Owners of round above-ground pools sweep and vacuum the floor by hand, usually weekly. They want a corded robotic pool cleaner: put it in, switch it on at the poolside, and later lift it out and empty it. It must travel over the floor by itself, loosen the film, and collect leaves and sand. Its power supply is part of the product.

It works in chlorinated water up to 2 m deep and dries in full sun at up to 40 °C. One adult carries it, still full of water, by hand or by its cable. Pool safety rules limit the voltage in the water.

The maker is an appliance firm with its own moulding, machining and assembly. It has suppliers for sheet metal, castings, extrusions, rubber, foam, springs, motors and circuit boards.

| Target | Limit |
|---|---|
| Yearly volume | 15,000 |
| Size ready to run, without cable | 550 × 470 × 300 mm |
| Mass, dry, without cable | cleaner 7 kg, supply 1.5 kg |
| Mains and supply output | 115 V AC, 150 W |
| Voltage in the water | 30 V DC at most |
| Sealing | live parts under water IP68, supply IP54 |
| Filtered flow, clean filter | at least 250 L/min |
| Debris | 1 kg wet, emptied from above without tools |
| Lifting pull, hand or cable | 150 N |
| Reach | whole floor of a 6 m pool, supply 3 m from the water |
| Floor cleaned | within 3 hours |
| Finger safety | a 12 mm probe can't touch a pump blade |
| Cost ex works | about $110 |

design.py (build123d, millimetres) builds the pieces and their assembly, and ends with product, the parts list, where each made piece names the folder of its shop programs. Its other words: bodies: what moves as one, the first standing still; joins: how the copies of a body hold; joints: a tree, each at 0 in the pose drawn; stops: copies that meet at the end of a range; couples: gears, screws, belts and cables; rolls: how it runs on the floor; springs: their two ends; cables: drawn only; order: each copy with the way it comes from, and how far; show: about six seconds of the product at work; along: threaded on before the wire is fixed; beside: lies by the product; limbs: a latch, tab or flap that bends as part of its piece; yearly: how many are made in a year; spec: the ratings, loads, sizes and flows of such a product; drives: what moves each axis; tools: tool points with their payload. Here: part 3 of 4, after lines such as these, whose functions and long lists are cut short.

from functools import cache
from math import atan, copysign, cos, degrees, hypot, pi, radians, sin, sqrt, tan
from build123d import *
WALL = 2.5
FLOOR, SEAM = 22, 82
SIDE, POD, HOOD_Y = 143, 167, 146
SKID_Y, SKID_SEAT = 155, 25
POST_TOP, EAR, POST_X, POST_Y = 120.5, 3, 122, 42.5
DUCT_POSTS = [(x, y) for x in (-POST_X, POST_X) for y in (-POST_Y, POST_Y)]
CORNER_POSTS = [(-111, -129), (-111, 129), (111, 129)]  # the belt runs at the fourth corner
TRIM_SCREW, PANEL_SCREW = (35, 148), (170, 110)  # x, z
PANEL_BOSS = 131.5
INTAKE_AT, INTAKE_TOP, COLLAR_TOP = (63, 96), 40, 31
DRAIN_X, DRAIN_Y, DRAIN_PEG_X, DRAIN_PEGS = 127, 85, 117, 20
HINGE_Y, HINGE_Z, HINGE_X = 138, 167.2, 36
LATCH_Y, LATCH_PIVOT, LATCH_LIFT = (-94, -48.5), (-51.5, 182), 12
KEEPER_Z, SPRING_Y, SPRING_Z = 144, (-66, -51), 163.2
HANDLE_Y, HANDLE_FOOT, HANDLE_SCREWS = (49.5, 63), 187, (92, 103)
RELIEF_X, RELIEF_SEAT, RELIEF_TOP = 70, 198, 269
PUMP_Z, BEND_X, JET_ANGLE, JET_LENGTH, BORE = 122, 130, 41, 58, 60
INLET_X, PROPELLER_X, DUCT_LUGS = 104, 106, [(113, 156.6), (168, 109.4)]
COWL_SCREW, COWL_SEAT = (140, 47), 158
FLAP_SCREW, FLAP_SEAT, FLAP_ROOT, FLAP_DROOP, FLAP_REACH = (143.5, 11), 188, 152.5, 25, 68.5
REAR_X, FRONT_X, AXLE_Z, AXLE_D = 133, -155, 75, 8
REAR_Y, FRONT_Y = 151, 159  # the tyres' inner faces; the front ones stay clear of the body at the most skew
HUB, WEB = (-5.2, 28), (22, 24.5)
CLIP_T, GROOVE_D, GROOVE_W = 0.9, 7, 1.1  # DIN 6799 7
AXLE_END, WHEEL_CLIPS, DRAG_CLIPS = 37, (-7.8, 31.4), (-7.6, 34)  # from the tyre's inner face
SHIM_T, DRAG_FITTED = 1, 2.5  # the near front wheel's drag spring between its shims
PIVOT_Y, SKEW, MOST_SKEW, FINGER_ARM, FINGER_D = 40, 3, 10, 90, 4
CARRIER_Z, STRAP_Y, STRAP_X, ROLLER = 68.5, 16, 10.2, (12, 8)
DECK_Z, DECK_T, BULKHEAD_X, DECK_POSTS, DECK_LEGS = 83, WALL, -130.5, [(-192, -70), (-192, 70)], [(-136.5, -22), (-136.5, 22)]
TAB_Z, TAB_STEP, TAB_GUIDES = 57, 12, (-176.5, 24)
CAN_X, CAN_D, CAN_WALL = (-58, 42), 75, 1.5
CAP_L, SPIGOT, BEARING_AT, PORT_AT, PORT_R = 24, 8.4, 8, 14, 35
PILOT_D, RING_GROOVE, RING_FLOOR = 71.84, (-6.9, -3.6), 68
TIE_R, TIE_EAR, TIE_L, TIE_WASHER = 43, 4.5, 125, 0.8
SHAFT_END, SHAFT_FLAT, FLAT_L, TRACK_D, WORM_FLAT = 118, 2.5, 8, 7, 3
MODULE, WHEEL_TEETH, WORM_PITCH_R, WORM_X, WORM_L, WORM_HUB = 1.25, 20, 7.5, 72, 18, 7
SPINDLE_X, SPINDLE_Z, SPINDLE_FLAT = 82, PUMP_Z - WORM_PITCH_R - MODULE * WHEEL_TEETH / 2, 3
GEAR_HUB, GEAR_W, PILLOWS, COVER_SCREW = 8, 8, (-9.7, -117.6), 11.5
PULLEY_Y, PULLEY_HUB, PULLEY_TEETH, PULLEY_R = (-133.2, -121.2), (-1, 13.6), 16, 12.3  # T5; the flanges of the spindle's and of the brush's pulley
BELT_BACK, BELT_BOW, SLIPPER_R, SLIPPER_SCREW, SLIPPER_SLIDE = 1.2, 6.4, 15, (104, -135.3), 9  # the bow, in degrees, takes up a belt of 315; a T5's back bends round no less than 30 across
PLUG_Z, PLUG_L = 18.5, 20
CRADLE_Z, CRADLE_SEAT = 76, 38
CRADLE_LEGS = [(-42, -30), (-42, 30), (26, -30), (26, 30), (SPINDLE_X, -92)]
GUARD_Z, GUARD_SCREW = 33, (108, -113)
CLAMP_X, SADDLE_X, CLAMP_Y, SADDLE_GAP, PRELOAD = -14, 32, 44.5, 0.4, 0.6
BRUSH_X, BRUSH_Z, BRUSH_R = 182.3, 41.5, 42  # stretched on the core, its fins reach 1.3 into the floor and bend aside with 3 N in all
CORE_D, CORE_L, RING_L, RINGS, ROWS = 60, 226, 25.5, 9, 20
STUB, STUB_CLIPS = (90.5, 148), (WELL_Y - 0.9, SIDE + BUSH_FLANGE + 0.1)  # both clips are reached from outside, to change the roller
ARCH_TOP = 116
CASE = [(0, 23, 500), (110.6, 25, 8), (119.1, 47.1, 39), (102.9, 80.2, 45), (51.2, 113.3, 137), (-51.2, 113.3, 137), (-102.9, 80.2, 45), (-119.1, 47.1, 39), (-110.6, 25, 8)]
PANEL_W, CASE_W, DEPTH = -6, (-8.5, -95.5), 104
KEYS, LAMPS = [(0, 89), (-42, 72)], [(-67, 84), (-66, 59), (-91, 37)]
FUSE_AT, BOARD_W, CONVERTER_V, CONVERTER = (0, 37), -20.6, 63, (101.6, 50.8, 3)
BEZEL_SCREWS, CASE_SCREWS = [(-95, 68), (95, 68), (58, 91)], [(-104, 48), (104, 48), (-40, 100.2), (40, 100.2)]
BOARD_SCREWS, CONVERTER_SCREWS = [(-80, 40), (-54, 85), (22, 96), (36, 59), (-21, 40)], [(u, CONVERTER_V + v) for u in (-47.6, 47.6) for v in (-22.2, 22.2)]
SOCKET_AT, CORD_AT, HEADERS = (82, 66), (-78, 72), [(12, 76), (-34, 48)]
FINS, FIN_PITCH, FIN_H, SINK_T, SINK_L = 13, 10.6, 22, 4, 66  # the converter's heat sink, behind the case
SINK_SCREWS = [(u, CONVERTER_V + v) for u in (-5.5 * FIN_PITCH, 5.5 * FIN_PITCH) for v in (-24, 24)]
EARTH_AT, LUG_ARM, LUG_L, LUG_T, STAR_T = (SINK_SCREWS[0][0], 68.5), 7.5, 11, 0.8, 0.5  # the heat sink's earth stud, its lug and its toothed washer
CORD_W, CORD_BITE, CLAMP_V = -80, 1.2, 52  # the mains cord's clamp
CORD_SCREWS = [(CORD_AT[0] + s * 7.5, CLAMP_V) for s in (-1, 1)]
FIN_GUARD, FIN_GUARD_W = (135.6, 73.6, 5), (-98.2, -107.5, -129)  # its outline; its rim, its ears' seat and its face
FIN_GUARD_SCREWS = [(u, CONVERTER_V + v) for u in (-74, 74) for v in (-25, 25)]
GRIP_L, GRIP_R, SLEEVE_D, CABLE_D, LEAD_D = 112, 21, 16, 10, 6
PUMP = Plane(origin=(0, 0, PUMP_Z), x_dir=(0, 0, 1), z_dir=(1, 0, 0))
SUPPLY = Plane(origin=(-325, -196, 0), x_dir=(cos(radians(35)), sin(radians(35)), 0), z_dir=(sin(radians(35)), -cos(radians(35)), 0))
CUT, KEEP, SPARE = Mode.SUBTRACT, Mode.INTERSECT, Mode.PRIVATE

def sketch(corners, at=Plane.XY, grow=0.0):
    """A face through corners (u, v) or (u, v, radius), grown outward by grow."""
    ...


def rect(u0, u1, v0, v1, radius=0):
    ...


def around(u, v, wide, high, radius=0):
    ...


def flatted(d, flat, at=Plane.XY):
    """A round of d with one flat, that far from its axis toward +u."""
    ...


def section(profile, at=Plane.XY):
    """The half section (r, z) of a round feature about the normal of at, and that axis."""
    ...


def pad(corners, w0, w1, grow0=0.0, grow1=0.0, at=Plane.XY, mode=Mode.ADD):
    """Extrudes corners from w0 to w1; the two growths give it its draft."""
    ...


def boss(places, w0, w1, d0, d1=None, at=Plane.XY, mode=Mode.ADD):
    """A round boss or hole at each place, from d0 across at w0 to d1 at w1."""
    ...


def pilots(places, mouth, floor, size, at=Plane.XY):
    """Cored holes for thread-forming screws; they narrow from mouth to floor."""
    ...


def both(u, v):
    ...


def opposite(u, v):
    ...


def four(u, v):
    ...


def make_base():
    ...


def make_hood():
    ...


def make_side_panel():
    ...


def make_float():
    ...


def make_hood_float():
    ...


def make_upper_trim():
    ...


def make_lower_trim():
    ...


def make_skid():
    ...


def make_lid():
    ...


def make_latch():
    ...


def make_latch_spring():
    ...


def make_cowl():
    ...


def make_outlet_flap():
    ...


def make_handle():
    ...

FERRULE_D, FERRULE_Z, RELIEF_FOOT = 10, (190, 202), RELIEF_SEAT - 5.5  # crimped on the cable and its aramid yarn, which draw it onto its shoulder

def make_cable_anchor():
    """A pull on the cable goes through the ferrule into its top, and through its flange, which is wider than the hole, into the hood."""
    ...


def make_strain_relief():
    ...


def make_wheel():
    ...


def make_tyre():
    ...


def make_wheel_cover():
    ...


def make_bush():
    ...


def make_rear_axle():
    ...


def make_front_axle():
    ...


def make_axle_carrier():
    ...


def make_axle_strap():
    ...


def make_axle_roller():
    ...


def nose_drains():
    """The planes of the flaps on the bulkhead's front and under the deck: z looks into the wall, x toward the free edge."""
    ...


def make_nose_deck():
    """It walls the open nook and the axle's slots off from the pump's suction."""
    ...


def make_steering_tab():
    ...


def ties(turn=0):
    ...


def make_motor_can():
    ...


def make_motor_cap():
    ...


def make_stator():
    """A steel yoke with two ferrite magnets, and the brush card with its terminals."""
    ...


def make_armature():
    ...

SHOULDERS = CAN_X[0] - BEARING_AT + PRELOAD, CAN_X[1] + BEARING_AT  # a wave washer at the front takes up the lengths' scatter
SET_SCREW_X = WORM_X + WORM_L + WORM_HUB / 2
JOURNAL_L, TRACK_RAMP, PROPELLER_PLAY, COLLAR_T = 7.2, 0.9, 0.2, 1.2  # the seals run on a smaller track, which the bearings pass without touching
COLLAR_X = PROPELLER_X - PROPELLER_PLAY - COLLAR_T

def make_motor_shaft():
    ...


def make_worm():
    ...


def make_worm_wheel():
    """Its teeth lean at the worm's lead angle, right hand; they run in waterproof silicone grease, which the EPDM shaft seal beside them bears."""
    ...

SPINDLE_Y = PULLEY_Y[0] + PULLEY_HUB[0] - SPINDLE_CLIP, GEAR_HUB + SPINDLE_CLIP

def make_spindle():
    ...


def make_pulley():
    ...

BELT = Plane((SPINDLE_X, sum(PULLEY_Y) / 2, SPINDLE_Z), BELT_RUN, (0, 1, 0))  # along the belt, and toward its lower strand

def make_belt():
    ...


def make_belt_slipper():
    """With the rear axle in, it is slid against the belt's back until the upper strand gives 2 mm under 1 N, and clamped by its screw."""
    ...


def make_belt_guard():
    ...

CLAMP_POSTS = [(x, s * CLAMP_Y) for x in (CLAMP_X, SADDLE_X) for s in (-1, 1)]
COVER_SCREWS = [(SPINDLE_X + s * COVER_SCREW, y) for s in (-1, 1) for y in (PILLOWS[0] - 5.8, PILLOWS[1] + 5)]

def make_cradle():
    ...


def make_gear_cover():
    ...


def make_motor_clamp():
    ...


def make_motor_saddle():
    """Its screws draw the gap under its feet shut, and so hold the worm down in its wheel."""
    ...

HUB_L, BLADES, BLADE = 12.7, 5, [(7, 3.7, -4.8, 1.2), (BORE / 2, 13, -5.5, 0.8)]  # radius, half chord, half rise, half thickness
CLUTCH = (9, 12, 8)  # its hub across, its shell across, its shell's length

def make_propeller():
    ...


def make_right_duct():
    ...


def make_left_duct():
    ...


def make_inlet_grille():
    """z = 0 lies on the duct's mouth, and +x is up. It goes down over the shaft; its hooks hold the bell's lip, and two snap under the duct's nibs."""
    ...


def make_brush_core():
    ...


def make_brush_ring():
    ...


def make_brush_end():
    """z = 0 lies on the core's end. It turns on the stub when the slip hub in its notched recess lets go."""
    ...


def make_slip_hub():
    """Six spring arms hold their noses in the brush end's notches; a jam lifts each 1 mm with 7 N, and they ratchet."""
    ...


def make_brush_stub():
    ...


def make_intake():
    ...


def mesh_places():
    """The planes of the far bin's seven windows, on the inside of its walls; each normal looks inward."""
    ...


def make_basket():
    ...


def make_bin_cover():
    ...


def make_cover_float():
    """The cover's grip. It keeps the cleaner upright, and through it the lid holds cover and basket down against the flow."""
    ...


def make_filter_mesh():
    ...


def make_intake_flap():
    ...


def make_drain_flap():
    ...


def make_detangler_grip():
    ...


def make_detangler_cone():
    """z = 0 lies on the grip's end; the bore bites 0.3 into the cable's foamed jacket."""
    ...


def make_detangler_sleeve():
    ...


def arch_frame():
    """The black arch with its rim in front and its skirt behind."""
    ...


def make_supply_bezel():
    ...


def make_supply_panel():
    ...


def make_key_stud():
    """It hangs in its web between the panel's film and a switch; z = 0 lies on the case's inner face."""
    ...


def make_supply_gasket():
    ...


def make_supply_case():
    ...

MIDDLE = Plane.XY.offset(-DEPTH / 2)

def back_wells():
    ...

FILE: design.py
@cache
def make_supply_back():
    w = CASE_W[1]
    with BuildPart() as back:
        add(arch_frame().mirror(MIDDLE))
        pad(CASE, w - WALL, w)
        pad(CASE, w, w + 4, -WALL - 0.25, -WALL - 0.4)  # the tongue that keeps rain out
        pad(CASE, w, w + 4, -WALL - 1.8, -WALL - 1.7, mode=CUT)
        boss(CASE_SCREWS, w, CASE_W[0] - 45, 12.2, 11.1)
        add(back_wells(), mode=CUT)
        boss(CASE_SCREWS, CASE_W[0] - 48, CASE_W[0] - 45, 3.9, mode=CUT)
        pad(around(0, CONVERTER_V, *FIN_GUARD), -DEPTH - 1, w - WALL, 0.4, 0.3, mode=CUT)  # a flat seat for the heat sink and its guard
        boss(FIN_GUARD_SCREWS, FIN_GUARD_W[1], w - WALL + 0.5, 6.2, 6.6)
        pilots(FIN_GUARD_SCREWS, FIN_GUARD_W[1], w - WALL - 1.3, 2.9)  # blind, to keep rain out
        pad(around(0, CONVERTER_V, *CONVERTER[:2], 1), w - WALL, w, 0.5, 0.5, mode=CUT)
        boss(SINK_SCREWS, w - WALL, w, 3.4, mode=CUT)
        pad(around(EARTH_AT[0], EARTH_AT[1] + 3, 9.6, 16, 4.7), w - WALL, w, mode=CUT)  # the earth lug bears on metal only
        boss(CORD_SCREWS, w, CORD_W + 5, 6.5, 6.1)
        pad(around(CORD_AT[0], CLAMP_V, 11, 1.5), w, CORD_W - LEAD_D / 2 + CORD_BITE / 2, 0.15, 0)  # the clamp's rear jaw
        pilots(CORD_SCREWS, CORD_W + 5, w - 0.7, 2.9)
        boss([SOCKET_AT], w - WALL, w, 20.2, mode=CUT)
        boss([CORD_AT], w - WALL, w, 12.2, mode=CUT)
    return back.part


def sink_section():
    """Across the fins, in (u, depth behind the case)."""
    fins = [p for k in range(FINS) for u in [FIN_PITCH * (k - (FINS - 1) / 2)] for p in ((u - 1.3, SINK_T, 1), (u - 0.7, SINK_T + FIN_H, 0.6), (u + 0.7, SINK_T + FIN_H, 0.6), (u + 1.3, SINK_T, 1))]
    return [(fins[0][0], 0, 0.5), *fins[1:-1], (fins[-1][0], 0, 0.5)]


@cache
def make_heat_sink():
    """z runs up its fins. It is bedded on the back in silicone, and has an earth stud of its own."""
    with BuildPart() as sink:
        pad(sink_section(), -SINK_L / 2, SINK_L / 2)
        boss([(u, v - CONVERTER_V) for u, v in CONVERTER_SCREWS + SINK_SCREWS], -SINK_T, 0, 3, at=Plane.XZ, mode=CUT)  # M3
        boss([(EARTH_AT[0], EARTH_AT[1] - CONVERTER_V)], -SINK_T, 0, 4, at=Plane.XZ, mode=CUT)  # M4
    return sink.part


@cache
def make_fin_guard():
    """Its slots keep fingers off the hot fins, and let the air rise between them."""
    outline, (rim, seat, face) = around(0, CONVERTER_V, *FIN_GUARD), FIN_GUARD_W
    with BuildPart() as guard:
        pad(outline, face, rim, -0.3, 0)
        for v in (CONVERTER_V - 25, CONVERTER_V + 25):  # the ears
            pad(rect(-78, 78, v - 4, v + 4, 3.5), seat - 2, seat)
        pad(outline, face + 2, rim + 1, -2.1, -1.8, mode=CUT)
        for k in range(18):  # each slot runs through the bottom, the face and the top
            pad(around(7 * (k - 8.5), CONVERTER_V, 4.5, 80), face - 1, CASE_W[1] - WALL - SINK_T, 0.25, 0, mode=CUT)
        for v in (CONVERTER_V - 12, CONVERTER_V + 12):  # ties between the bars
            pad(rect(-63, 63, v - 1, v + 1), face, face + 2)
        boss(FIN_GUARD_SCREWS, seat - 2, seat, 3.3, mode=CUT)
    return guard.part


MAINS_COVER = [(-92, 32, 3), (-52, 32, 3), (-52, 47), (-40.4, 47), (-40.4, 82), (-84, 82, 4), (-92, 70, 4)]


@cache
def mains_room():
    with BuildPart() as room:
        pad([*MAINS_COVER[:3], (-30, 47), (-30, 82), *MAINS_COVER[5:]], CASE_W[1], CORD_W + 5, -1.6, -1.8)
    return room.part


@cache
def make_mains_cover():
    """It walls the mains cores and terminals off from the 30 V wiring, and its two screws clamp the cord's sheath."""
    with BuildPart() as cover:
        pad(MAINS_COVER, CASE_W[1] + 0.8, CORD_W + 7, 0.2, 0)
        add(mains_room(), mode=CUT)
        pad(around(CORD_AT[0], CLAMP_V, 8.2, 1.4), CORD_W + LEAD_D / 2 - CORD_BITE / 2, CORD_W + 5)
        boss(CORD_SCREWS, CORD_W + 5, CORD_W + 7, 3.3, mode=CUT)
    return cover.part

STRAP = [(-3, ARCH_TOP + 0.1), (-19, ARCH_TOP + 0.1, 12), (-39, 137, 26), (39 - DEPTH, 137, 26), (19 - DEPTH, ARCH_TOP + 0.1, 12), (3 - DEPTH, ARCH_TOP + 0.1)]


@cache
def make_supply_strap():
    over = [(w, v + 3, *[r + (3 if v > 130 else -3) for r in radius]) for w, v, *radius in STRAP[::-1]]
    with BuildPart() as strap:  # x across, y along the supply's depth, z up
        pad(STRAP + over, -15, 15, at=Plane.YZ)
        pad(rect(-12, 12, 3 - DEPTH, -3, 4), ARCH_TOP - 2, 145, 0, -0.4, mode=KEEP)
        for w in (CASE_W[0] + 1.25, -DEPTH - CASE_W[0] - 1.25):
            pad(around(0, w, 14.4, 2.7), ARCH_TOP - 2, ARCH_TOP + 5, mode=CUT)
    return strap.part


FUSE_CAP = [(-25, 3, 3), (-14, -15, 3), (14, -15, 3), (25, 3, 3), (15, 16, 3), (-15, 16, 3)]


@cache
def make_fuse_cap():
    with BuildPart() as cap:
        pad(FUSE_CAP, 0, 11, 0, -0.6)
        pad(FUSE_CAP, 0, 9, -2, -2.4, mode=CUT)
        pad(FUSE_CAP, 10.5, 11, -2.6, -2.2, mode=CUT)  # a raised rim round its face, and a pip
        boss([(0, 0)], 10.5, 10.9, 2.4, 2)
        boss([(0, 0)], 0, 9.5, 18.4, 18.8)
        boss([(0, 0)], 0, 9, 14.8, 14.6, mode=CUT)
    return cap.part


BOARD = [(-96, 33, 2), (-14, 33, 2), (-14, 53, 2), (64, 53, 2), (64, 83, 2), (28, 83, 2), (28, 102, 2), (-29, 102, 2), (-39, 92.5, 1), (-70, 92.5, 2), (-86, 78, 2), (-86, 50, 2), (-96, 42, 2)]


@cache
def make_control_board():
    with BuildPart() as board:
        pad(BOARD, 0, 1.6)
        boss(BOARD_SCREWS, 0, 1.6, 3.2, mode=CUT)
    return board.part


# ======================================================================== Bought parts

@cache
def make_screw(d, length):
    """A pan-head screw for plastics, with a cross recess."""
    head, high = 1.9 * d, 0.83 * d
    with BuildPart() as screw:
        revolve(*section([(0, -length), (0.1 * d, -length), (d / 2, 0.8 * d - length), (d / 2, 0), (head / 2, 0), (head / 2, 0.58 * high), (0.62 * d, high), (0, high)]))
        for wide, deep in ((0.9 * d, 0.2 * d), (0.2 * d, 0.9 * d)):
            pad(around(0, 0, wide, deep), 0.35 * high, high, mode=CUT)
    return screw.part


@cache
def make_bolt(d, length, head, key):
    """ISO 4762."""
    with BuildPart() as bolt:
        revolve(*section([(0, -length), (d / 2, -length), (d / 2, 0), (head / 2, 0), (head / 2, d), (0, d)]))
        extrude(hexagon(key, d / 2), d / 2, dir=(0, 0, 1), mode=CUT)
    return bolt.part


@cache
def make_tie_rod():
    with BuildPart() as rod:
        boss([(0, 0)], -TIE_L, 0, 4)
    return rod.part


@cache
def make_set_screw():
    with BuildPart() as screw:
        revolve(*section([(0, -4), (1.15, -4), (1.5, -3.64), (1.5, 0), (0, 0)]))
        extrude(hexagon(1.5, -1.56), 1.56, dir=(0, 0, 1), mode=CUT)
    return screw.part


def hexagon(across, z=0):
    return sketch([(across / sqrt(3) * cos(radians(60 * k)), across / sqrt(3) * sin(radians(60 * k))) for k in range(6)], Plane.XY.offset(z))


@cache
def make_nut(d, across, high, collar=0):
    with BuildPart() as nut:
        extrude(hexagon(across), high, dir=(0, 0, 1))
        if collar:
            boss([(0, 0)], high, high + collar, across - 0.4)
        boss([(0, 0)], 0, high + collar, d, mode=CUT)
    return nut.part


@cache
def make_ring(bore, outside, high):
    """A washer, a sleeve, or a pin (bore 0)."""
    with BuildPart() as ring:
        revolve(*section(rect(bore / 2, outside / 2, 0, high)))
    return ring.part


@cache
def make_bearing_ring(outer):
    split, r = (6.3, 11) if outer else (6.25, 4)
    with BuildPart() as ring:
        revolve(*section([(r, 0), (split, 0), (split, 2.3), (split - 1.2, 3.5), (split, 4.7), (split, 7), (r, 7)]))
    return ring.part


@cache
def make_clip():
    with BuildPart() as clip:
        revolve(*section(rect(GROOVE_D / 2, 7, 0, CLIP_T)))
        pad([(0, -2.9), (3, -2.9), (8, -4.5), (8, 4.5), (3, 2.9), (0, 2.9)], 0, CLIP_T, mode=CUT)
    return clip.part


@cache
def make_clutch_hub():
    """It is clamped between two washers, and leaves the propeller its play between them."""
    z0, z1 = -PROPELLER_PLAY, HUB_L + PROPELLER_PLAY
    with BuildPart() as hub:
        boss([(0, 0)], z0, z1, CLUTCH[0])
        boss([(0, 0)], z0, SHAFT_END - FLAT_L - PROPELLER_X + 0.4, 6.02, mode=CUT)
        extrude(flatted(6.02, SHAFT_FLAT + 0.02), z1, dir=(0, 0, 1), mode=CUT)
    return hub.part


@cache
def make_o_ring():
    with BuildPart() as ring:
        Torus(35, 1.25)
    return ring.part


@cache
def make_shaft_seal():
    with BuildPart() as seal:
        revolve(*section([(11, 0), (11, 7), (9.5, 7), (9.5, 2), (6, 2), (5.5, 6), (TRACK_D / 2, 5.2), (4.5, 3), (TRACK_D / 2, 0.4), (4.1, 0)]))
    return seal.part


@cache
def make_gland():
    with BuildPart() as gland:
        extrude(hexagon(15), 3.5, dir=(0, 0, 1))
        revolve(*section([(0, -8), (6, -8), (6, 5.5), (8.35, 5.5), (8.35, 16), (6, 22), (0, 22)]))
        boss([(0, 0)], -8, 22, LEAD_D, mode=CUT)
    return gland.part


@cache
def make_motor_socket():
    """IEC 61076-2-111, M12 T-coded."""
    with BuildPart() as socket:
        extrude(hexagon(16), 3.5, dir=(0, 0, 1))
        revolve(*section([(0, -8), (6, -8), (6, 11.5), (4.5, 11.5), (4.5, 4.5), (0, 4.5)]))
        pad(around(4.5, 0, 2, 1.6), 4.5, 11.5)  # its key
    return socket.part


@cache
def make_motor_plug():
    """Angled, and moulded on the cable, which leaves toward +y."""
    with BuildPart() as plug:
        revolve(*section([(0, 4.5), (4.5, 4.5), (4.5, 11.5), (6, 11.5), (6, 5), (7.5, 5), (7.5, 13), (6.5, 13), (6.5, PLUG_Z + 5.5, 3), (0, PLUG_Z + 5.5)]))
        boss([(0, PLUG_Z)], 0, -PLUG_L, 10, 8.5, Plane.XZ)
        pad(around(4.5, 0, 2.2, 1.8), 4.5, 11.5, mode=CUT)
    return plug.part


@cache
def make_test_plug():
    with BuildPart() as plug:
        revolve(*section([(0, -6), (6, -6), (6, 0), (8, 0), (8, 3), (0, 3)]))
        pad(around(0, 0, 17, 1.6), 1.5, 3, mode=CUT)
    return plug.part


@cache
def make_converter():
    """A cased converter of 4 x 2 inches; z = 0 is the underside of its earthed baseplate, and the mains terminals lie toward -x."""
    with BuildPart() as converter:
        pad(around(0, 0, *CONVERTER[:2], 1), 0, CONVERTER[2])
        pad(around(0, 0, 80, CONVERTER[1]), CONVERTER[2], 32)
        for u in (-45, 45):
            pad(around(u, 0, 10, 22), CONVERTER[2], 16)
        boss([(u, v - CONVERTER_V) for u, v in CONVERTER_SCREWS], 0, CONVERTER[2], 3.4, mode=CUT)
    return converter.part


@cache
def make_pan_screw(d=3, head=5.6, high=2.4):
    """ISO 7045, 8 long."""
    with BuildPart() as screw:
        revolve(*section([(0, -8), (0.385 * d, -8), (d / 2, 0.12 * d - 8), (d / 2, 0), (head / 2, 0), (head / 2, 0.45 * high), (0.3 * head, high), (0, high)]))
        for wide, deep in ((head / 2, d / 5), (d / 5, head / 2)):
            pad(around(0, 0, wide, deep), high / 3, high, mode=CUT)
    return screw.part


@cache
def make_earth_lug():
    """A ring terminal whose barrel stands upright, toward +y."""
    with BuildPart() as lug:
        boss([(0, 0)], 0, LUG_T, 8)
        pad(rect(-1.9, 1.9, 0, LUG_ARM), 0, LUG_T)
        boss([(0, LUG_ARM)], 0, LUG_L, 4.4)
        boss([(0, 0)], 0, LUG_T, 4.3, mode=CUT)
    return lug.part


@cache
def make_fuse_holder():
    with BuildPart() as holder:
        revolve(*section([(0, -26), (5, -26), (5, -10), (6, -10), (6, 0), (7.5, 0), (7.5, 8.5), (0, 8.5)]))
        for u in (-3, 3):
            pad(around(u, 0, 0.8, 4.8), -33, -26)
    return holder.part


@cache
def make_socket():
    with BuildPart() as socket:
        revolve(*section([(0, -14), (10, -14), (10, 0), (13, 0), (13, 3), (10.5, 3), (10.5, 13), (8, 13), (8, 2), (0, 2)]))
        pad(around(0, 8, 2, 2), 2, 13)  # its key
        for u in (-4, 4):
            pad(around(u, 0, 0.8, 4.8), -21, -14)
    return socket.part


@cache
def make_cable_plug():
    with BuildPart() as plug:
        revolve(*section([(0, 2), (8, 2), (8, 13), (12, 13), (12, 30), (6, 42), (5, 52), (0, 52)]))
        pad(around(0, 8, 2.2, 2.2), 2, 13, mode=CUT)
    return plug.part


@cache
def make_mains_plug():
    with BuildPart() as plug:  # NEMA 5-15; it lies on z = 0, with its blades toward +x
        pad([(-34, -6, 2), (0, -13, 3), (0, 13, 3), (-34, 6, 2)], 0, 22)
        for y in (-6.35, 6.35):
            pad(rect(0, 16, y - 0.75, y + 0.75), 13, 19.3)
        boss([(0, 4.2)], 0, 21, 4.8, at=Plane.YZ)
    return plug.part


# ======================================================================== Places

def place(origin, z=(0, 0, 1), x=None):
    return Plane(origin=origin, z_dir=z, x_dir=x or ((0, 0, 1) if z[0] else (1, 0, 0))).location


def spot(location, point=(0, 0, 0)):
    return [round(v, 3) for v in (location * Pos(*point)).position]


def way(location, direction=(0, 0, 1)):
    return [round(a - b, 5) for a, b in zip((location * Pos(*direction)).position, location.position)]


UP, DOWN = (0, 0, 1), (0, 0, -1)
HALVES = [Location(), Rot(0, 0, 180)]  # far side or rear, then near side or front
STEER = Pos(FRONT_X, PIVOT_Y, 0) * Rot(0, 0, -SKEW)
WHEEL_NAMES = ["near rear wheel", "far rear wheel", "near front wheel", "far front wheel"]
HUBS = [place((REAR_X, s * REAR_Y, AXLE_Z), (0, s, 0)) for s in (-1, 1)] + [STEER * place((0, s * FRONT_Y - PIVOT_Y, AXLE_Z), (0, s, 0)) for s in (-1, 1)]
RIM_TURNS, TYRE_TURNS = (78, 20, 55, 10), (16, 0, 68, 36)
RIMS = [hub * Rot(0, 0, a) for hub, a in zip(HUBS, RIM_TURNS)]
CAPS = [place((x, 0, PUMP_Z), (s, 0, 0)) for x, s in zip(CAN_X, (-1, 1))]
BEARINGS = [place((x, 0, PUMP_Z), (s, 0, 0)) for x, s in zip(SHOULDERS, (-1, 1))]
PORTS = [cap * place((PORT_R, 0, PORT_AT), (1, 0, 0)) for cap in CAPS]
PROPELLERS = [place((s * PROPELLER_X, 0, PUMP_Z), (s, 0, 0)) for s in (-1, 1)]
WORM = place((WORM_X, 0, PUMP_Z), (1, 0, 0))
WORM_WHEEL_TURN = -0.8
SPINDLE = place((SPINDLE_X, 0, SPINDLE_Z), (0, 1, 0)) * Rot(0, 0, WORM_WHEEL_TURN)
BRUSH = place((BRUSH_X, 0, BRUSH_Z), (0, 1, 0))
BRUSH_ENDS = [place((BRUSH_X, 0, BRUSH_Z), (0, s, 0)) for s in (-1, 1)]
DRAINS = [*[Pos(DRAIN_X, y, FLOOR) for y in (-DRAIN_Y, DRAIN_Y)], *[plane.location for plane in nose_drains()]]
CASE_AT = SUPPLY.location
EARTH = CASE_AT * Pos(*EARTH_AT, CASE_W[1] - WALL)
DETANGLER = place((253, 80, 131), (72, -20, -75), (20, 72, 0))
MAINS_PLUG = Pos(-345, 20, 0) * Rot(0, 0, 130)
behind = lambda u, v, w=CASE_W[1] - WALL: CASE_AT * place((u, v, w), DOWN)

if __name__ == "__main__":
    bush, clip, washer = make_bush(), make_clip(), make_ring(8.4, 16, 1.6)
    short, medium, long = make_screw(2.9, 9.5), make_screw(3.5, 13), make_screw(3.9, 13)
    assembly = Compound(children=[
        Location() * make_base(),  # Base-1
        Location() * make_hood(),  # Hood-1
        *[half * make_side_panel() for half in HALVES],  # Side panel
        *[half * make_float() for half in HALVES],  # Float
        *[half * make_hood_float() for half in HALVES],  # Hood float
        *[half * make_upper_trim() for half in HALVES],  # Upper trim
        *[half * make_lower_trim() for half in HALVES],  # Lower trim
        *[half * make_skid() for half in HALVES],  # Skid
        *[half * make_cowl() for half in HALVES],  # Cowl
        *[half * make_outlet_flap() for half in HALVES],  # Outlet flap
        Location() * make_handle(),  # Handle-1
        Pos(RELIEF_X, 0, 0) * make_strain_relief(),  # Strain relief-1
        Pos(RELIEF_X, 0, 0) * make_cable_anchor(),  # Cable anchor-1
        Pos(RELIEF_X, 0, FERRULE_Z[0]) * make_ring(LEAD_D, FERRULE_D, FERRULE_Z[1] - FERRULE_Z[0]),  # Cable ferrule-1
        Location() * make_lid(),  # Lid-1
        Location() * make_latch(),  # Latch-1
        place((0, SPRING_Y[0], SPRING_Z), (0, 1, 0)) * make_latch_spring(),  # Latch spring-1
        *[place((s * 41, *LATCH_PIVOT), (-s, 0, 0)) * make_ring(0, 3, 10) for s in (-1, 1)],  # Latch pin
        *[place((s * (HINGE_X + 7), HINGE_Y, HINGE_Z), (-s, 0, 0)) * make_ring(0, 3, 12) for s in (-1, 1)],  # Hinge pin
        *[rim * make_wheel() for rim in RIMS],  # Wheel
        *[hub * Rot(0, 0, a) * make_tyre() for hub, a in zip(HUBS, TYRE_TURNS)],  # Tyre
        *[rim * make_wheel_cover() for rim in RIMS],  # Wheel cover
        *[hub * place((0, 0, z), (0, 0, s)) * bush for hub in HUBS for z, s in zip(HUB, (1, -1))],  # Bush
        *[place((SPINDLE_X, y, SPINDLE_Z), (0, s, 0)) * bush for y, s in zip(PILLOWS, (-1, 1))],  # Bush
        *[place((BRUSH_X, s * SIDE, BRUSH_Z), (0, -s, 0)) * bush for s in (-1, 1)],  # Bush
        *[HUBS[k] * Pos(0, 0, WHEEL_CLIPS[1] - 1.7) * washer for k in (0, 1, 3)],  # Wheel washer
        *[HUBS[2] * Pos(0, 0, DRAG_CLIPS[1] - SHIM_T - z) * make_ring(8.1, 14, SHIM_T) for z in (DRAG_FITTED + SHIM_T, 0)],  # Drag shim
        HUBS[2] * Pos(0, 0, DRAG_CLIPS[1] - SHIM_T - DRAG_FITTED) * make_ring(8.6, 12, DRAG_FITTED),  # Drag spring-1
        *[hub * Pos(0, 0, z) * clip for k, hub in enumerate(HUBS) for z in (DRAG_CLIPS if k == 2 else WHEEL_CLIPS)],  # E-clip
        *[SPINDLE * Pos(0, 0, y) * Rot(0, 0, 180) * clip for y in (SPINDLE_Y[0] + 2, SPINDLE_Y[1] - 2.9)],  # E-clip
        *[end * Pos(0, 0, y + 0.1) * Rot(0, 0, 180) * clip for end in BRUSH_ENDS for y in STUB_CLIPS],  # E-clip
        place((REAR_X, -REAR_Y - AXLE_END, AXLE_Z), (0, 1, 0)) * make_rear_axle(),  # Rear axle-1
        STEER * place((0, -FRONT_Y - AXLE_END - PIVOT_Y, AXLE_Z), (0, 1, 0)) * make_front_axle(),  # Front axle-1
        STEER * make_axle_carrier(),  # Axle carrier-1
        STEER * Pos(0, STRAP_Y, AXLE_Z) * make_axle_strap(),  # Axle strap-1
        *[STEER * Pos(x, y, AXLE_Z + 3) * medium for x, y in both(STRAP_X, STRAP_Y)],  # Strap screw
        STEER * place((0, -PIVOT_Y, AXLE_Z), (0, 1, 0)) * make_axle_roller(),  # Axle roller-1
        Location() * make_nose_deck(),  # Nose deck-1
        *[Pos(x, y, z) * medium for places, z in ((DECK_POSTS, DECK_Z + DECK_T), (DECK_LEGS, CRADLE_SEAT + WALL)) for x, y in places],  # Deck screw
        Location() * make_steering_tab(),  # Steering tab-1
        *[Pos(TAB_GUIDES[0], s * TAB_GUIDES[1], TAB_Z + 2.7) * make_ring(8, 14, 2) for s in (-1, 1)],  # Friction pad
        *[Pos(TAB_GUIDES[0], s * TAB_GUIDES[1], TAB_Z + 4.4) * make_ring(4.3, 12, 1) for s in (-1, 1)],  # Tab washer
        *[Pos(TAB_GUIDES[0], s * TAB_GUIDES[1], TAB_Z + 5.4) * long for s in (-1, 1)],  # Tab screw
        PUMP.location * make_motor_can(),  # Motor can-1
        *[cap * make_motor_cap() for cap in CAPS],  # Motor cap
        PUMP.location * make_stator(),  # Motor stator-1
        PUMP.location * make_armature(),  # Motor armature-1
        PUMP.location * make_motor_shaft(),  # Motor shaft-1
        *[at * make_bearing_ring(True) for at in BEARINGS],  # Bearing outer ring
        *[at * make_bearing_ring(False) for at in BEARINGS],  # Bearing inner ring
        BEARINGS[0] * Pos(0, 0, 7) * make_ring(17, 21.6, PRELOAD),  # Wave washer-1
        *[cap * Pos(0, 0, CAP_L - 7) * make_shaft_seal() for cap in CAPS],  # Shaft seal
        *[cap * Pos(0, 0, sum(RING_GROOVE) / 2) * make_o_ring() for cap in CAPS],  # Can seal
        *[CAPS[0] * Pos(u, v, (TIE_L - CAN_X[1] + CAN_X[0]) / 2) * make_tie_rod() for u, v in ties()],  # Tie rod
        *[cap * Pos(u, v, TIE_EAR) * make_ring(4.3, 9, TIE_WASHER) for cap in CAPS for u, v in ties()],  # Tie washer
        *[cap * Pos(u, v, TIE_EAR + TIE_WASHER) * Rot(0, 0, 15 + 90 * k) * make_nut(4, 7, 3.2, 1.8) for cap in CAPS for k, (u, v) in enumerate(ties())],  # Tie nut
        PORTS[0] * make_test_plug(),  # Test plug-1
        PORTS[1] * make_motor_socket(),  # Motor socket-1
        PORTS[1] * make_motor_plug(),  # Motor plug-1
        WORM * make_worm(),  # Worm-1
        Pos(SET_SCREW_X, 0, PUMP_Z + WORM_FLAT + 4) * make_set_screw(),  # Set screw-1
        SPINDLE * make_worm_wheel(),  # Worm wheel-1
        SPINDLE * Pos(0, 0, SPINDLE_Y[0]) * make_spindle(),  # Spindle-1
        SPINDLE * Pos(0, 0, PULLEY_Y[0]) * make_pulley(),  # Pulley-1
        BRUSH_ENDS[0] * Pos(0, 0, -PULLEY_Y[1]) * make_pulley(),  # Pulley-2
        BELT.location * make_belt(),  # Belt-1
        Location() * make_belt_slipper(),  # Belt slipper-1
        Pos(*SLIPPER_SCREW, GUARD_Z + 2.2) * make_screw(3.5, 9.5),  # Slipper screw-1
        Location() * make_belt_guard(),  # Belt guard-1
        Pos(*GUARD_SCREW, GUARD_Z + 2.2) * make_screw(3.5, 9.5),  # Guard screw-1
        Location() * make_cradle(),  # Cradle-1
        Location() * make_gear_cover(),  # Gear cover-1
        Location() * make_motor_clamp(),  # Motor clamp-1
        Location() * make_motor_saddle(),  # Motor saddle-1
        *[Pos(x, y, CRADLE_SEAT + WALL) * medium for x, y in CRADLE_LEGS],  # Cradle screw
        *[Pos(x, y, KEEPER_Z + 3 + SADDLE_GAP * (x == SADDLE_X)) * medium for x, y in CLAMP_POSTS],  # Clamp screw
        *[Pos(x, y, SPINDLE_Z + 2.2) * short for x, y in COVER_SCREWS],  # Gear cover screw
        *[at * make_clutch_hub() for at in PROPELLERS],  # Clutch hub
        *[at * make_ring(CLUTCH[0] + 0.1, *CLUTCH[1:]) for at in PROPELLERS],  # Clutch shell
        *[at * make_propeller() for at in PROPELLERS],  # Propeller
        *[at * Pos(0, 0, COLLAR_X - PROPELLER_X) * make_ring(6.05, 12, COLLAR_T) for at in PROPELLERS],  # Thrust washer
        *[at * Pos(0, 0, HUB_L + PROPELLER_PLAY) * make_ring(3.2, 12, 1) for at in PROPELLERS],  # Propeller washer
        *[at * Pos(0, 0, HUB_L + PROPELLER_PLAY + 1) * make_bolt(3, 8, 5.5, 2.5) for at in PROPELLERS],  # Propeller screw
        *[half * make_left_duct() for half in HALVES],  # Left duct
        *[half * make_right_duct() for half in HALVES],  # Right duct
        *[half * place((INLET_X, 0, PUMP_Z), (1, 0, 0)) * make_inlet_grille() for half in HALVES],  # Inlet grille
        BRUSH * make_brush_core(),  # Brush core-1
        *[BRUSH * Pos(0, 0, RING_L * (k - (RINGS - 1) / 2)) * Rot(0, 0, 180 / ROWS) * make_brush_ring() for k in range(RINGS)],  # Brush ring
        *[end * Pos(0, 0, CORE_L / 2) * make_brush_end() for end in BRUSH_ENDS],  # Brush end
        *[end * Pos(0, 0, CORE_L / 2) * make_slip_hub() for end in BRUSH_ENDS],  # Slip hub
        *[end * Pos(0, 0, STUB[0]) * make_brush_stub() for end in BRUSH_ENDS],  # Brush stub
        *[Pos(x, y, 0) * make_intake() for x, y in opposite(*INTAKE_AT)],  # Intake
        *[at * Pos(0, 0, -1) * make_drain_flap() for at in DRAINS],  # Drain flap
        Location() * make_basket(),  # Basket-1
        *[half * make_bin_cover() for half in HALVES],  # Basket cover
        *[half * make_cover_float() for half in HALVES],  # Cover float
        *[half * at.location * make_filter_mesh() for half in HALVES for at in mesh_places()],  # Filter mesh
        *[half * Pos(*INTAKE_AT, INTAKE_TOP + 2) * make_intake_flap() for half in HALVES],  # Intake flap
        *[place((x, y, POST_TOP - WALL), DOWN) * make_screw(3.9, 16) for x, y in DUCT_POSTS + CORNER_POSTS],  # Body screw
        *[half * place((0, SKID_Y, SKID_SEAT - 3), DOWN) * make_screw(3.9, 16) for half in HALVES],  # Skid screw
        *[half * place((x, SIDE - 2 * WALL, z), (0, -1, 0)) * make_screw(3.5, 16) for half in HALVES for x, z in both(*TRIM_SCREW)],  # Trim screw
        *[half * place((x, PANEL_BOSS - WALL, z), (0, -1, 0)) * make_screw(3.5, 9.5) for half in HALVES for x, z in both(*PANEL_SCREW)],  # Panel screw
        *[place((x, y, COWL_SEAT - WALL), DOWN) * medium for x, y in four(*COWL_SCREW)],  # Cowl screw
        *[Pos(x, y, FLAP_SEAT + 2) * short for x, y in four(*FLAP_SCREW)],  # Flap screw
        *[place((x, s * sum(HANDLE_Y) / 2, HANDLE_FOOT - WALL), DOWN) * long for x in HANDLE_SCREWS for s in (-1, 1)],  # Handle screw
        DETANGLER * make_detangler_grip(),  # Detangler grip-1
        DETANGLER * make_detangler_sleeve(),  # Detangler sleeve-1
        *[DETANGLER * place((0, 0, s * GRIP_L / 2), (0, 0, s)) * make_detangler_cone() for s in (-1, 1)],  # Detangler cone
        CASE_AT * make_supply_case(),  # Supply case-1
        CASE_AT * make_supply_bezel(),  # Supply bezel-1
        CASE_AT * make_supply_back(),  # Supply back-1
        CASE_AT * Pos(0, 0, PANEL_W) * make_supply_panel(),  # Supply panel-1
        *[CASE_AT * Pos(u, v, CASE_W[0] - WALL) * make_key_stud() for u, v in KEYS],  # Key stud
        CASE_AT * Pos(0, 0, CASE_W[1] - 0.25) * make_supply_gasket(),  # Supply gasket-1
        CASE_AT * Rot(-90, 0, 0) * Rot(0, 0, 180) * make_supply_strap(),  # Supply strap-1
        CASE_AT * Pos(*FUSE_AT, CASE_W[0]) * make_fuse_cap(),  # Fuse cap-1
        CASE_AT * Pos(*FUSE_AT, CASE_W[0]) * make_fuse_holder(),  # Fuse holder-1
        behind(*FUSE_AT, CASE_W[0] - WALL) * make_nut(12, 15, 4),  # Lock nut-1
        CASE_AT * Pos(*CORD_AT, CASE_W[1]) * make_nut(12, 15, 4),  # Lock nut-2
        CASE_AT * Pos(0, 0, BOARD_W) * make_control_board(),  # Control board-1
        CASE_AT * Pos(0, CONVERTER_V, CASE_W[1] - WALL) * make_converter(),  # Converter-1
        CASE_AT * Pos(0, CONVERTER_V, CASE_W[1] - WALL) * Rot(-90, 0, 0) * make_heat_sink(),  # Heat sink-1
        CASE_AT * make_mains_cover(),  # Mains cover-1
        CASE_AT * make_fin_guard(),  # Fin guard-1
        behind(*CORD_AT) * make_gland(),  # Cord gland-1
        behind(*SOCKET_AT) * make_socket(),  # Socket-1
        CASE_AT * Pos(*SOCKET_AT, CASE_W[1]) * make_nut(20, 24, 5),  # Socket nut-1
        behind(*SOCKET_AT) * make_cable_plug(),  # Cable plug-1
        MAINS_PLUG * make_mains_plug(),  # Mains plug-1
        *[behind(u, v, CASE_W[0] - 9.7) * short for u, v in BEZEL_SCREWS],  # Bezel screw
        *[behind(u, v, BOARD_W) * short for u, v in BOARD_SCREWS],  # Board screw
        *[behind(u, v, FIN_GUARD_W[1] - 2) * short for u, v in FIN_GUARD_SCREWS],  # Fin guard screw
        *[CASE_AT * Pos(u, v, CASE_W[1] - WALL + CONVERTER[2]) * make_pan_screw() for u, v in CONVERTER_SCREWS],  # Converter screw
        *[CASE_AT * Pos(u, v, CASE_W[1]) * make_pan_screw() for u, v in SINK_SCREWS],  # Sink screw
        EARTH * make_ring(4.3, 8, STAR_T),  # Earth washer-1
        EARTH * Pos(0, 0, STAR_T) * make_earth_lug(),  # Earth lug-1
        EARTH * Pos(0, 0, STAR_T + LUG_T) * make_pan_screw(4, 8, 3.1),  # Earth screw-1
        *[CASE_AT * Pos(u, v, CORD_W + 7) * make_screw(2.9, 13) for u, v in CORD_SCREWS],  # Cord screw
        *[behind(u, v, CASE_W[0] - 45 - WALL) * medium for u, v in CASE_SCREWS],  # Case screw
    ])

# ======================================================================== Cables

COIL = [
    (85, 85, 207), (116, 101, 198), (161, 116, 171), (202, 110, 136), (228, 94, 107), (264, 97, 64), (287, 112, 30), (290, 110, 13), (298, 97, 6), (308, 46, 6),
    (310, -14, 6), (297, -46, 6), (272, -80, 15), (251, -121, 42), (222, -144, 80), (196, -146, 117), (153, -137, 149), (121, -115, 169), (58, -71, 214), (33, -29, 238),
    (34, 10, 247), (84, 87, 220), (126, 117, 204), (163, 126, 186), (205, 122, 151), (227, 113, 124), (252, 120, 82), (273, 144, 40), (287, 142, 19), (300, 113, 17),
    (301, 91, 17), (304, -12, 16), (284, -54, 21), (270, -93, 39), (221, -144, 110), (146, -130, 167), (103, -113, 184), (63, -92, 204), (32, -70, 221), (10, -33, 240),
    (9, 13, 249), (34, 55, 245), (110, 104, 220), (171, 112, 214),
    *[spot(DETANGLER, (0, 0, z)) for z in (-96, -82, 0, 82, 96)],
    (320, 43, 49), (330, -17, 38), (306, -102, 55), (250, -148, 106), (180, -147, 161), (105, -109, 207), (42, -52, 239), (29, -9, 256), (44, 29, 260), (102, 96, 234),
    (121, 117, 223), (169, 137, 186), (237, 123, 128), (269, 110, 95), (295, 101, 60), (316, 87, 24), (331, 51, 6), (335, 14, 6), (329, -41, 6), (297, -85, 7),
    (276, -119, 19), (259, -149, 40), (229, -171, 72), (204, -187, 111), (168, -188, 146), (139, -166, 160), (97, -134, 180), (38, -78, 229), (25, -40, 257), (30, -6, 281),
    (58, 31, 287), (88, 59, 275), (114, 86, 255), (142, 117, 230), (170, 141, 199), (196, 147, 165), (256, 119, 96), (291, 97, 47), (306, 82, 28), (316, 56, 17),
    (320, -1, 17), (315, -58, 17), (298, -87, 21), (270, -116, 37), (245, -150, 70), (187, -169, 137), (149, -151, 160), (121, -131, 183), (69, -66, 223), (63, -1, 283),
    (85, 34, 281), (113, 71, 253), (168, 103, 190), (194, 90, 151), (225, 64, 126), (254, 53, 92), (269, 71, 54), (276, 83, 25), (282, 76, 13), (287, 45, 7),
    (263, -48, 18), (248, -91, 48), (232, -107, 73), (215, -115, 90), (198, -123, 117), (173, -120, 142), (147, -106, 164), (117, -80, 201), (106, -44, 229), (116, 2, 237),
    (125, 34, 234), (134, 66, 228), (152, 83, 210), (176, 84, 189), (210, 54, 156), (233, 30, 122), (247, 33, 83), (258, 37, 40), (268, 2, 21), (241, -80, 43),
    (226, -115, 68), (203, -133, 108), (178, -133, 135), (138, -116, 168), (113, -98, 196), (103, -65, 229), (114, -17, 251), (130, 23, 248), (145, 67, 233), (168, 90, 209),
    (196, 114, 164), (219, 104, 135), (244, 97, 102), (265, 110, 59), (275, 109, 31), (291, 62, 27), (294, -35, 28), (270, -74, 39), (250, -108, 55), (231, -130, 80),
    (206, -134, 122), (177, -125, 151), (149, -103, 183), (109, -48, 251), (114, -6, 273), (130, 31, 269), (166, 100, 213), (191, 122, 183), (219, 133, 155), (246, 142, 115),
    (271, 168, 76), (296, 214, 31), (311, 225, 16), (369, 170, 6),
    *[(520 - 120 * cos(pi * k / 6), 83 - 120 * sin(pi * k / 6), 7 + k) for k in range(49)],  # four turns on the ground, 3 m in all
    (369, -3, 39), (322, -70, 86), (256, -111, 133), (184, -104, 184), (148, -86, 212),
    (131, -60, 239), (141, -17, 256), (167, 23, 249), (193, 63, 224), (215, 82, 205), (237, 97, 188), (249, 103, 167), (271, 102, 138), (295, 96, 110), (315, 89, 86),
    (323, 68, 72), (334, 31, 47), (351, -3, 8),
]

def cable(d, finish, points, start=None, end=None):
    """A smooth run through the points, which may leave and arrive in given directions."""
    spans = [(Vector(b) - Vector(a)).normalized() for a, b in zip(points, points[1:])]
    ways = [Vector(start or spans[0]), *[a + b for a, b in zip(spans, spans[1:])], Vector(end or spans[-1])]
    return {"d": d, "finish": finish, "through": [["body", list(p), [round(v, 3) for v in w.normalized()]] for p, w in zip(points, ways)]}


def on_supply(*points):
    return [spot(CASE_AT, p) for p in points]


def wire(colour, *points):
    """One core inside the supply."""
    return cable(2, f"{colour} plastic", on_supply(*points))


PALE, PORT_X = "#d8d4c6 plastic", CAN_X[1] + PORT_AT
SLACK = [(64, 38, 174), (85, 44, 172), (107, 35, 169), (115, 13, 167), (104, -6, 166), (82, -7, 170)]  # under the hood, so that it lifts 120 with the plug in
INWARD, OUTWARD = way(CASE_AT), way(CASE_AT, DOWN)
CORD_END, TERMINAL_W, HEADER_W = (CORD_AT[0], CLAMP_V - 6, CORD_W), CASE_W[1] - WALL + 11, BOARD_W
LUG_END = (EARTH_AT[0], EARTH_AT[1] + LUG_ARM, CASE_W[1] - WALL + STAR_T + LUG_L)
CABLES = [
    *[cable(2, f"{colour} plastic", [(CAN_X[1], s * 10, PUMP_Z + 20), (49, s * 21, PUMP_Z + 12), (50, s * 23, PUMP_Z - 8), (54, s * 14, PUMP_Z - 21), (58, s * 21, PUMP_Z - 6), (58, s * 15, PUMP_Z + 14), (PORT_X, s * 2, PUMP_Z + PORT_R - 8)], (1, 0, 0), UP)
      for s, colour in ((-1, "red"), (1, "black"))],  # long enough to be pushed on with the cap 40 off the can
    cable(LEAD_D, PALE, [spot(PORTS[1], (0, PLUG_L, PLUG_Z)), *SLACK, (RELIEF_X, 0, FERRULE_Z[0])], (0, 1, 0), UP),
    cable(LEAD_D, PALE, [(RELIEF_X, 0, FERRULE_Z[0]), (RELIEF_X, 0, 228), (RELIEF_X, 0, 250), (RELIEF_X, 0, RELIEF_TOP), (62, 14, 288), (52, 40, 270), (58, 66, 226), COIL[0]], UP, tuple(Vector(COIL[1]) - Vector(COIL[0]))),
    cable(CABLE_D, PALE, COIL),
    cable(LEAD_D, PALE, [COIL[-1], (352, -32, 3.5), (318, -56, 3.5), (262, -30, 3.5), (246, 80, 3.5), (222, 225, 3.5), (40, 262, 3.5), (-220, 245, 3.5), (-365, 90, 3.5), *on_supply((SOCKET_AT[0], 50, -200), (*SOCKET_AT, CASE_W[1] - WALL - 52))], tuple(Vector(COIL[-1]) - Vector(COIL[-2])), INWARD),
    cable(LEAD_D, "black rubber", on_supply(CORD_END, (CORD_AT[0], CLAMP_V + 4, CORD_W), (CORD_AT[0], CLAMP_V + 12, CORD_W), (*CORD_AT, CASE_W[1] + 5.5)), UP, OUTWARD),
    cable(LEAD_D, "black rubber", on_supply((*CORD_AT, CASE_W[1] + 5.5), (*CORD_AT, -120))),
    cable(LEAD_D, "black rubber", [*on_supply((*CORD_AT, -120), (-62, 58, -156), (-10, 36, -158), (38, 62, -143), (52, 102, -138), (53, 132, -117), (55, 150, -66), (58, 120, 2), (60, 72, 9), (56, 24, 7), (52, 10, -40), (50, 10, -104), (53, 20, -134), (56, 70, -138), (61, 118, -131), (64, 146, -70),
                                                (70, 112, 6), (70, 66, 10), (60, 12, 16), (66, 3.5, -20), (68, 3.5, -100), (84, 3.5, -140)), spot(MAINS_PLUG, (-34, 0, 11))], OUTWARD, way(MAINS_PLUG, (1, 0, 0))),
    wire("black", CORD_END, (-76, 41, -82), (-68, 41, -84), (-61, 52, -86), (-50, CONVERTER_V - 7, TERMINAL_W)),
    wire("white", CORD_END, (-76, 39, -79), (-66, 39, -80), (-63, 52, -82), (-58, 62, -85), (-50, CONVERTER_V, TERMINAL_W)),
    wire("green", CORD_END, (-80, 39, -84), (-74, 36, -90), (-60, 37, -88), (-57, 46, -80), (-65, 62, -78), (-62, 74, -79), LUG_END),  # the longest, and so the last to part
    wire("green", LUG_END, (-56, 76, -80), (-51, 74, -77.5), (-46, CONVERTER_V + 7, TERMINAL_W + 5)),
    wire("red", (50, CONVERTER_V - 4, TERMINAL_W), (59, 54, -78), (50, 40, -58), (16, 37, -52), (FUSE_AT[0] + 3, FUSE_AT[1], CASE_W[0] - 33)),
    wire("red", (FUSE_AT[0] - 3, FUSE_AT[1], CASE_W[0] - 33), (-4, 44, -55), (4, 72, -54), (HEADERS[0][0], HEADERS[0][1] + 2, -40), (HEADERS[0][0], HEADERS[0][1] + 2, HEADER_W)),
    wire("black", (50, CONVERTER_V + 4, TERMINAL_W), (59, 70, -78), (48, 72, -57), (20, 72, -52), (HEADERS[0][0], HEADERS[0][1] - 2, -40), (HEADERS[0][0], HEADERS[0][1] - 2, HEADER_W)),
    *[wire(colour, (HEADERS[1][0] + s * 2, HEADERS[1][1], HEADER_W), (HEADERS[1][0] + 6 + s * 2, 54, -42), (20, 55 - s * 2, -46), (68, 60 - s * 2, -52), (SOCKET_AT[0] + s * 4, SOCKET_AT[1], CASE_W[1] + 18.5)) for s, colour in ((1, "red"), (-1, "black"))],
]


# ======================================================================== Product

NAVY, BLUE, SALMON, GREY = "#252c52 plastic", "#5a8fb0 plastic", "#dd9f8c plastic", "#9c9fa2 plastic"
BLACK, WHITE, IVORY = "#202020 plastic", "#e8e8e4 plastic", "#dcd8cc plastic"
A4 = {"material": "stainless steel 316", "finish": "stainless steel"}


def made(name, material, finish, **more):
    return {name: {"folder": name.lower().replace(" ", "_"), "material": material, "finish": finish, **more}}


def bought(names, what, **more):
    return {name: {"bought": what, **more} for name in names.split(", ")}


def thread(male, d, pitch, start, end):
    return {"male": male, "d": d, "pitch": pitch, "from": list(start), "to": list(end)}


PIECES = {
    **made("Base", "ASA", NAVY), **made("Hood", "ASA", BLUE), **made("Side panel", "ASA", NAVY), **made("Nose deck", "ABS", BLACK),
    **made("Float", "foam", "white foam"), **made("Hood float", "foam", "white foam"), **made("Cover float", "foam", "white foam"),
    **made("Upper trim", "ASA", SALMON), **made("Lower trim", "ASA", SALMON), **made("Skid", "acetal (POM)", WHITE),
    **made("Cowl", "ASA", SALMON), **made("Outlet flap", "rubber EPDM", "black rubber"), **made("Handle", "PP-GF30", "#426f96 plastic"), **made("Strain relief", "TPE", "#85878c plastic"),
    **made("Lid", "PC", "#1c1e22 plastic"), **made("Latch", "acetal (POM)", GREY),
    **made("Latch spring", "stainless steel 304", "stainless steel"),
    **made("Wheel", "PP", "#d98468 plastic"), **made("Tyre", "rubber EPDM", "black rubber"), **made("Wheel cover", "ASA", GREY), **made("Bush", "acetal (POM)", WHITE),
    **made("Rear axle", "stainless steel 316", "stainless steel"), **made("Front axle", "stainless steel 316", "stainless steel"),
    **made("Axle carrier", "acetal (POM)", BLACK), **made("Axle strap", "acetal (POM)", BLACK), **made("Axle roller", "acetal (POM)", WHITE), **made("Steering tab", "acetal (POM)", "#e2702f plastic"),
    **made("Motor can", "stainless steel 316", "stainless steel"), **made("Motor cap", "PPS-GF40", BLACK, threads=[thread(False, 12, 1.5, (PORT_R, 0, PORT_AT), (30.8, 0, PORT_AT))]),
    **made("Motor shaft", "stainless steel 316", "stainless steel"), **made("Worm", "stainless steel 316", "stainless steel"), **made("Worm wheel", "acetal (POM)", WHITE),
    **made("Spindle", "stainless steel 316", "stainless steel"), **made("Pulley", "acetal (POM)", WHITE), **made("Belt slipper", "acetal (POM)", WHITE), **made("Belt guard", "ABS", BLACK),
    **made("Cradle", "PP-GF30", "#55585c plastic"), **made("Gear cover", "PP-GF30", "#55585c plastic"), **made("Motor clamp", "PP-GF30", "#55585c plastic"), **made("Motor saddle", "PP-GF30", "#55585c plastic"),
    **made("Propeller", "PP-GF30", WHITE), **made("Left duct", "ABS", IVORY), **made("Right duct", "ABS", IVORY), **made("Inlet grille", "PP", WHITE), **made("Cable anchor", "PP-GF30", "#55585c plastic"),
    **made("Brush core", "PVC", "#77797c plastic"), **made("Brush ring", "TPE", "#66686a plastic"), **made("Brush end", "ABS", NAVY), **made("Slip hub", "acetal (POM)", BLACK), **made("Brush stub", "stainless steel 316", "stainless steel"),
    **made("Intake", "ABS", "#23252c plastic"), **made("Intake flap", "silicone", "black rubber"), **made("Drain flap", "silicone", "black rubber"),
    **made("Basket", "PP", WHITE), **made("Basket cover", "PP", WHITE), **made("Filter mesh", "fabric", "white fabric"),
    **made("Detangler grip", "HDPE", "#1f6a9e plastic"), **made("Detangler cone", "ABS", WHITE), **made("Detangler sleeve", "PVC", WHITE),
    **made("Supply case", "PC-ABS V0", "#2d6690 plastic"), **made("Supply bezel", "PC-ABS V0", BLACK), **made("Supply back", "PC-ABS V0", BLACK),
    **made("Supply panel", "PET", "#e6ecd8 plastic", flexible=True), **made("Supply strap", "TPE", BLACK), **made("Fuse cap", "TPE", "#8e8c88 plastic"), **made("Control board", "FR4", "green"),
    **made("Mains cover", "PC-ABS V0", BLACK), **made("Fin guard", "PC-ABS V0", WHITE), **made("Heat sink", "aluminium 6063-T6", "black anodised aluminium"), **made("Key stud", "rubber EPDM", "white rubber"), **made("Supply gasket", "foam", "black foam"),
    **bought("Motor stator", "brushed DC motor kit 30 V 110 W 3000 rpm with suppressor, 72 x 80", material="steel", finish="zinc steel", grams=760),
    **bought("Motor armature", "brushed DC motor kit 30 V 110 W 3000 rpm with suppressor, 72 x 80", material="copper", finish="copper", grams=620),
    **bought("Bearing outer ring, Bearing inner ring", "BEARING 608"),
    **bought("Shaft seal", "twin-lip shaft seal 7 x 22 x 7 EPDM", material="rubber EPDM", finish="black rubber", grams=4),
    **bought("Can seal", "ORING 67.5x2.5", material="rubber EPDM"),
    **bought("Cord gland", "GLAND M12"),
    **bought("Motor socket", "potted panel connector M12 x 1.5, T-coded, 63 V 12 A, IP68, with leads", material="PA6", finish=BLACK, grams=8, threads=[thread(True, 12, 1.5, (0, 0, 0), (0, 0, -8)), thread(True, 12, 1, (0, 0, 5), (0, 0, 11.5))]),
    **bought("Motor plug", "angled cable connector M12, T-coded, 63 V 12 A, IP68", material="PA6", finish=BLACK, grams=12, threads=[thread(False, 12, 1, (0, 0, 5), (0, 0, 11.5))]),
    **bought("Test plug", "blanking plug M12 x 1.5 with seal", material="PA6", finish=BLACK, grams=2, threads=[thread(True, 12, 1.5, (0, 0, 0), (0, 0, -6))]),
    **bought("Belt", "toothed belt T5 x 315 x 6, polyurethane", material="TPU", finish="black rubber", grams=5),
    # The cleaner's screws, rods, nuts, washers and clips are A4 stainless; the propeller screws and the set screw have a locking patch.
    **bought("Tie rod", f"ROD M4x{TIE_L}", **A4), **bought("Tie washer", "ISO7089 M4", **A4), **bought("Tie nut", "ISO10511 M4", **A4), **bought("Propeller screw", "ISO4762 M3x8", **A4), **bought("Set screw", "ISO4026 M3x4", **A4),
    **bought("Propeller washer", "fender washer 3.2 x 12 x 1, A4", material="stainless steel 316", finish="stainless steel", grams=0.8),
    **bought("Thrust washer", "support washer DIN 988 6 x 12 x 1.2, A4", material="stainless steel 316", finish="stainless steel", grams=0.8),
    **bought("Tab washer", "washer ISO 7093 M4, A4", material="stainless steel 316", finish="stainless steel", grams=0.8),
    **bought("Wheel washer", "ISO7089 M8", **A4), **bought("E-clip", "DIN6799 7", **A4),
    **bought("Friction pad", "closed-cell EPDM sponge washer 8 x 14 x 2", material="foam", finish="black foam", grams=0.1),
    **bought("Drag shim", "shim washer DIN 988 8 x 14 x 1, A4", material="stainless steel 316", finish="stainless steel", grams=0.8),
    **bought("Drag spring", "multi-turn wave spring, stainless, 8.6 x 12, 7.2 free and 2.5 fitted, 20 N", material="stainless steel 316", finish="stainless steel", grams=0.3),
    **bought("Wave washer", "wave spring washer for bearing 608, 17 x 21.6, 1.5 free and 0.6 fitted, 30 N", material="spring steel", finish="blackened steel", grams=0.3),
    **bought("Clutch hub, Clutch shell", "one-way wrap-spring clutch, stainless, bore 6 with flat, knurled shell 12, 0.8 N m, 4000 rpm", material="stainless steel 316", finish="stainless steel", grams=3.5),
    **bought("Cable ferrule", "crimp ferrule 6 x 10 x 12, stainless", material="stainless steel 316", finish="stainless steel", grams=4.7),
    **bought("Latch pin", "grooved pin ISO 8745 3 x 10, A4", material="stainless steel 316", finish="stainless steel", grams=0.6),
    **bought("Hinge pin", "grooved pin ISO 8741 3 x 12, A4", material="stainless steel 316", finish="stainless steel", grams=0.7),
    **bought("Gear cover screw, Flap screw, Bezel screw, Board screw, Fin guard screw", "TAPPING 2.9x9.5", **A4), **bought("Cord screw", "TAPPING 2.9x13"), **bought("Converter screw, Sink screw", "ISO7045 M3x8"),
    **bought("Earth screw", "ISO7045 M4x8"), **bought("Earth washer", "toothed lock washer DIN 6798 A 4.3, A2", material="stainless steel 304", finish="stainless steel", grams=0.1),
    **bought("Earth lug", "angled ring terminal M4 for two cores of 1 mm2, tinned", material="copper", finish="zinc steel", grams=1),
    **bought("Strap screw, Deck screw, Cradle screw, Clamp screw, Cowl screw, Case screw", "TAPPING 3.5x13", **A4),
    **bought("Panel screw, Guard screw, Slipper screw", "TAPPING 3.5x9.5", **A4), **bought("Trim screw", "TAPPING 3.5x16", **A4), **bought("Tab screw, Handle screw", "TAPPING 3.9x13", **A4), **bought("Body screw, Skid screw", "TAPPING 3.9x16", **A4),
    **bought("Converter", "isolated AC/DC converter 115 V to 30 V 150 W, 94% efficient, cooled through its baseplate, to 90 C there, with mains fuse and filter, 6.6 A current limit and thermal cut-out, 4 x 2 in", material="FR4", finish="#b8b8b8 plastic", grams=220),
    **bought("Fuse holder", "panel fuse holder 5 x 20 with fuse T 6.3 A 250 V", material="bakelite", finish=BLACK, grams=8, threads=[thread(True, 12, 1.5, (0, 0, 0), (0, 0, -10))]),
    **bought("Lock nut", "lock nut M12 x 1.5, polyamide", material="PA6", finish=BLACK, grams=1, threads=[thread(False, 12, 1.5, (0, 0, 0), (0, 0, 4))]),
    **bought("Socket", "keyed panel socket, 2 poles, 50 V 10 A, IP67", material="PA6", finish=BLACK, grams=12, threads=[thread(True, 20, 1.5, (0, 0, 0), (0, 0, -14))]),
    **bought("Socket nut", "lock nut M20 x 1.5, polyamide", material="PA6", finish=BLACK, grams=2, threads=[thread(False, 20, 1.5, (0, 0, 0), (0, 0, 5))]),
    **bought("Cable plug", "keyed cable plug, 2 poles, 50 V 10 A, IP67", material="PA6", finish=BLACK, grams=22),
    **bought("Mains plug", "moulded mains plug NEMA 5-15P, 125 V 10 A", material="PVC", finish=BLACK, grams=30),
}


def copies(name, first, last=None):
    """Copies 1 to first of a piece, or first to last."""
    return [f"{name}-{k}" for k in (range(first, last + 1) if last else range(1, first + 1))]


def put(names, direction=None, travel=30, **more):
    names = [names] if isinstance(names, str) else names
    return {"put": names, **({"from": list(direction), "travel": travel} if direction else {}), **more}
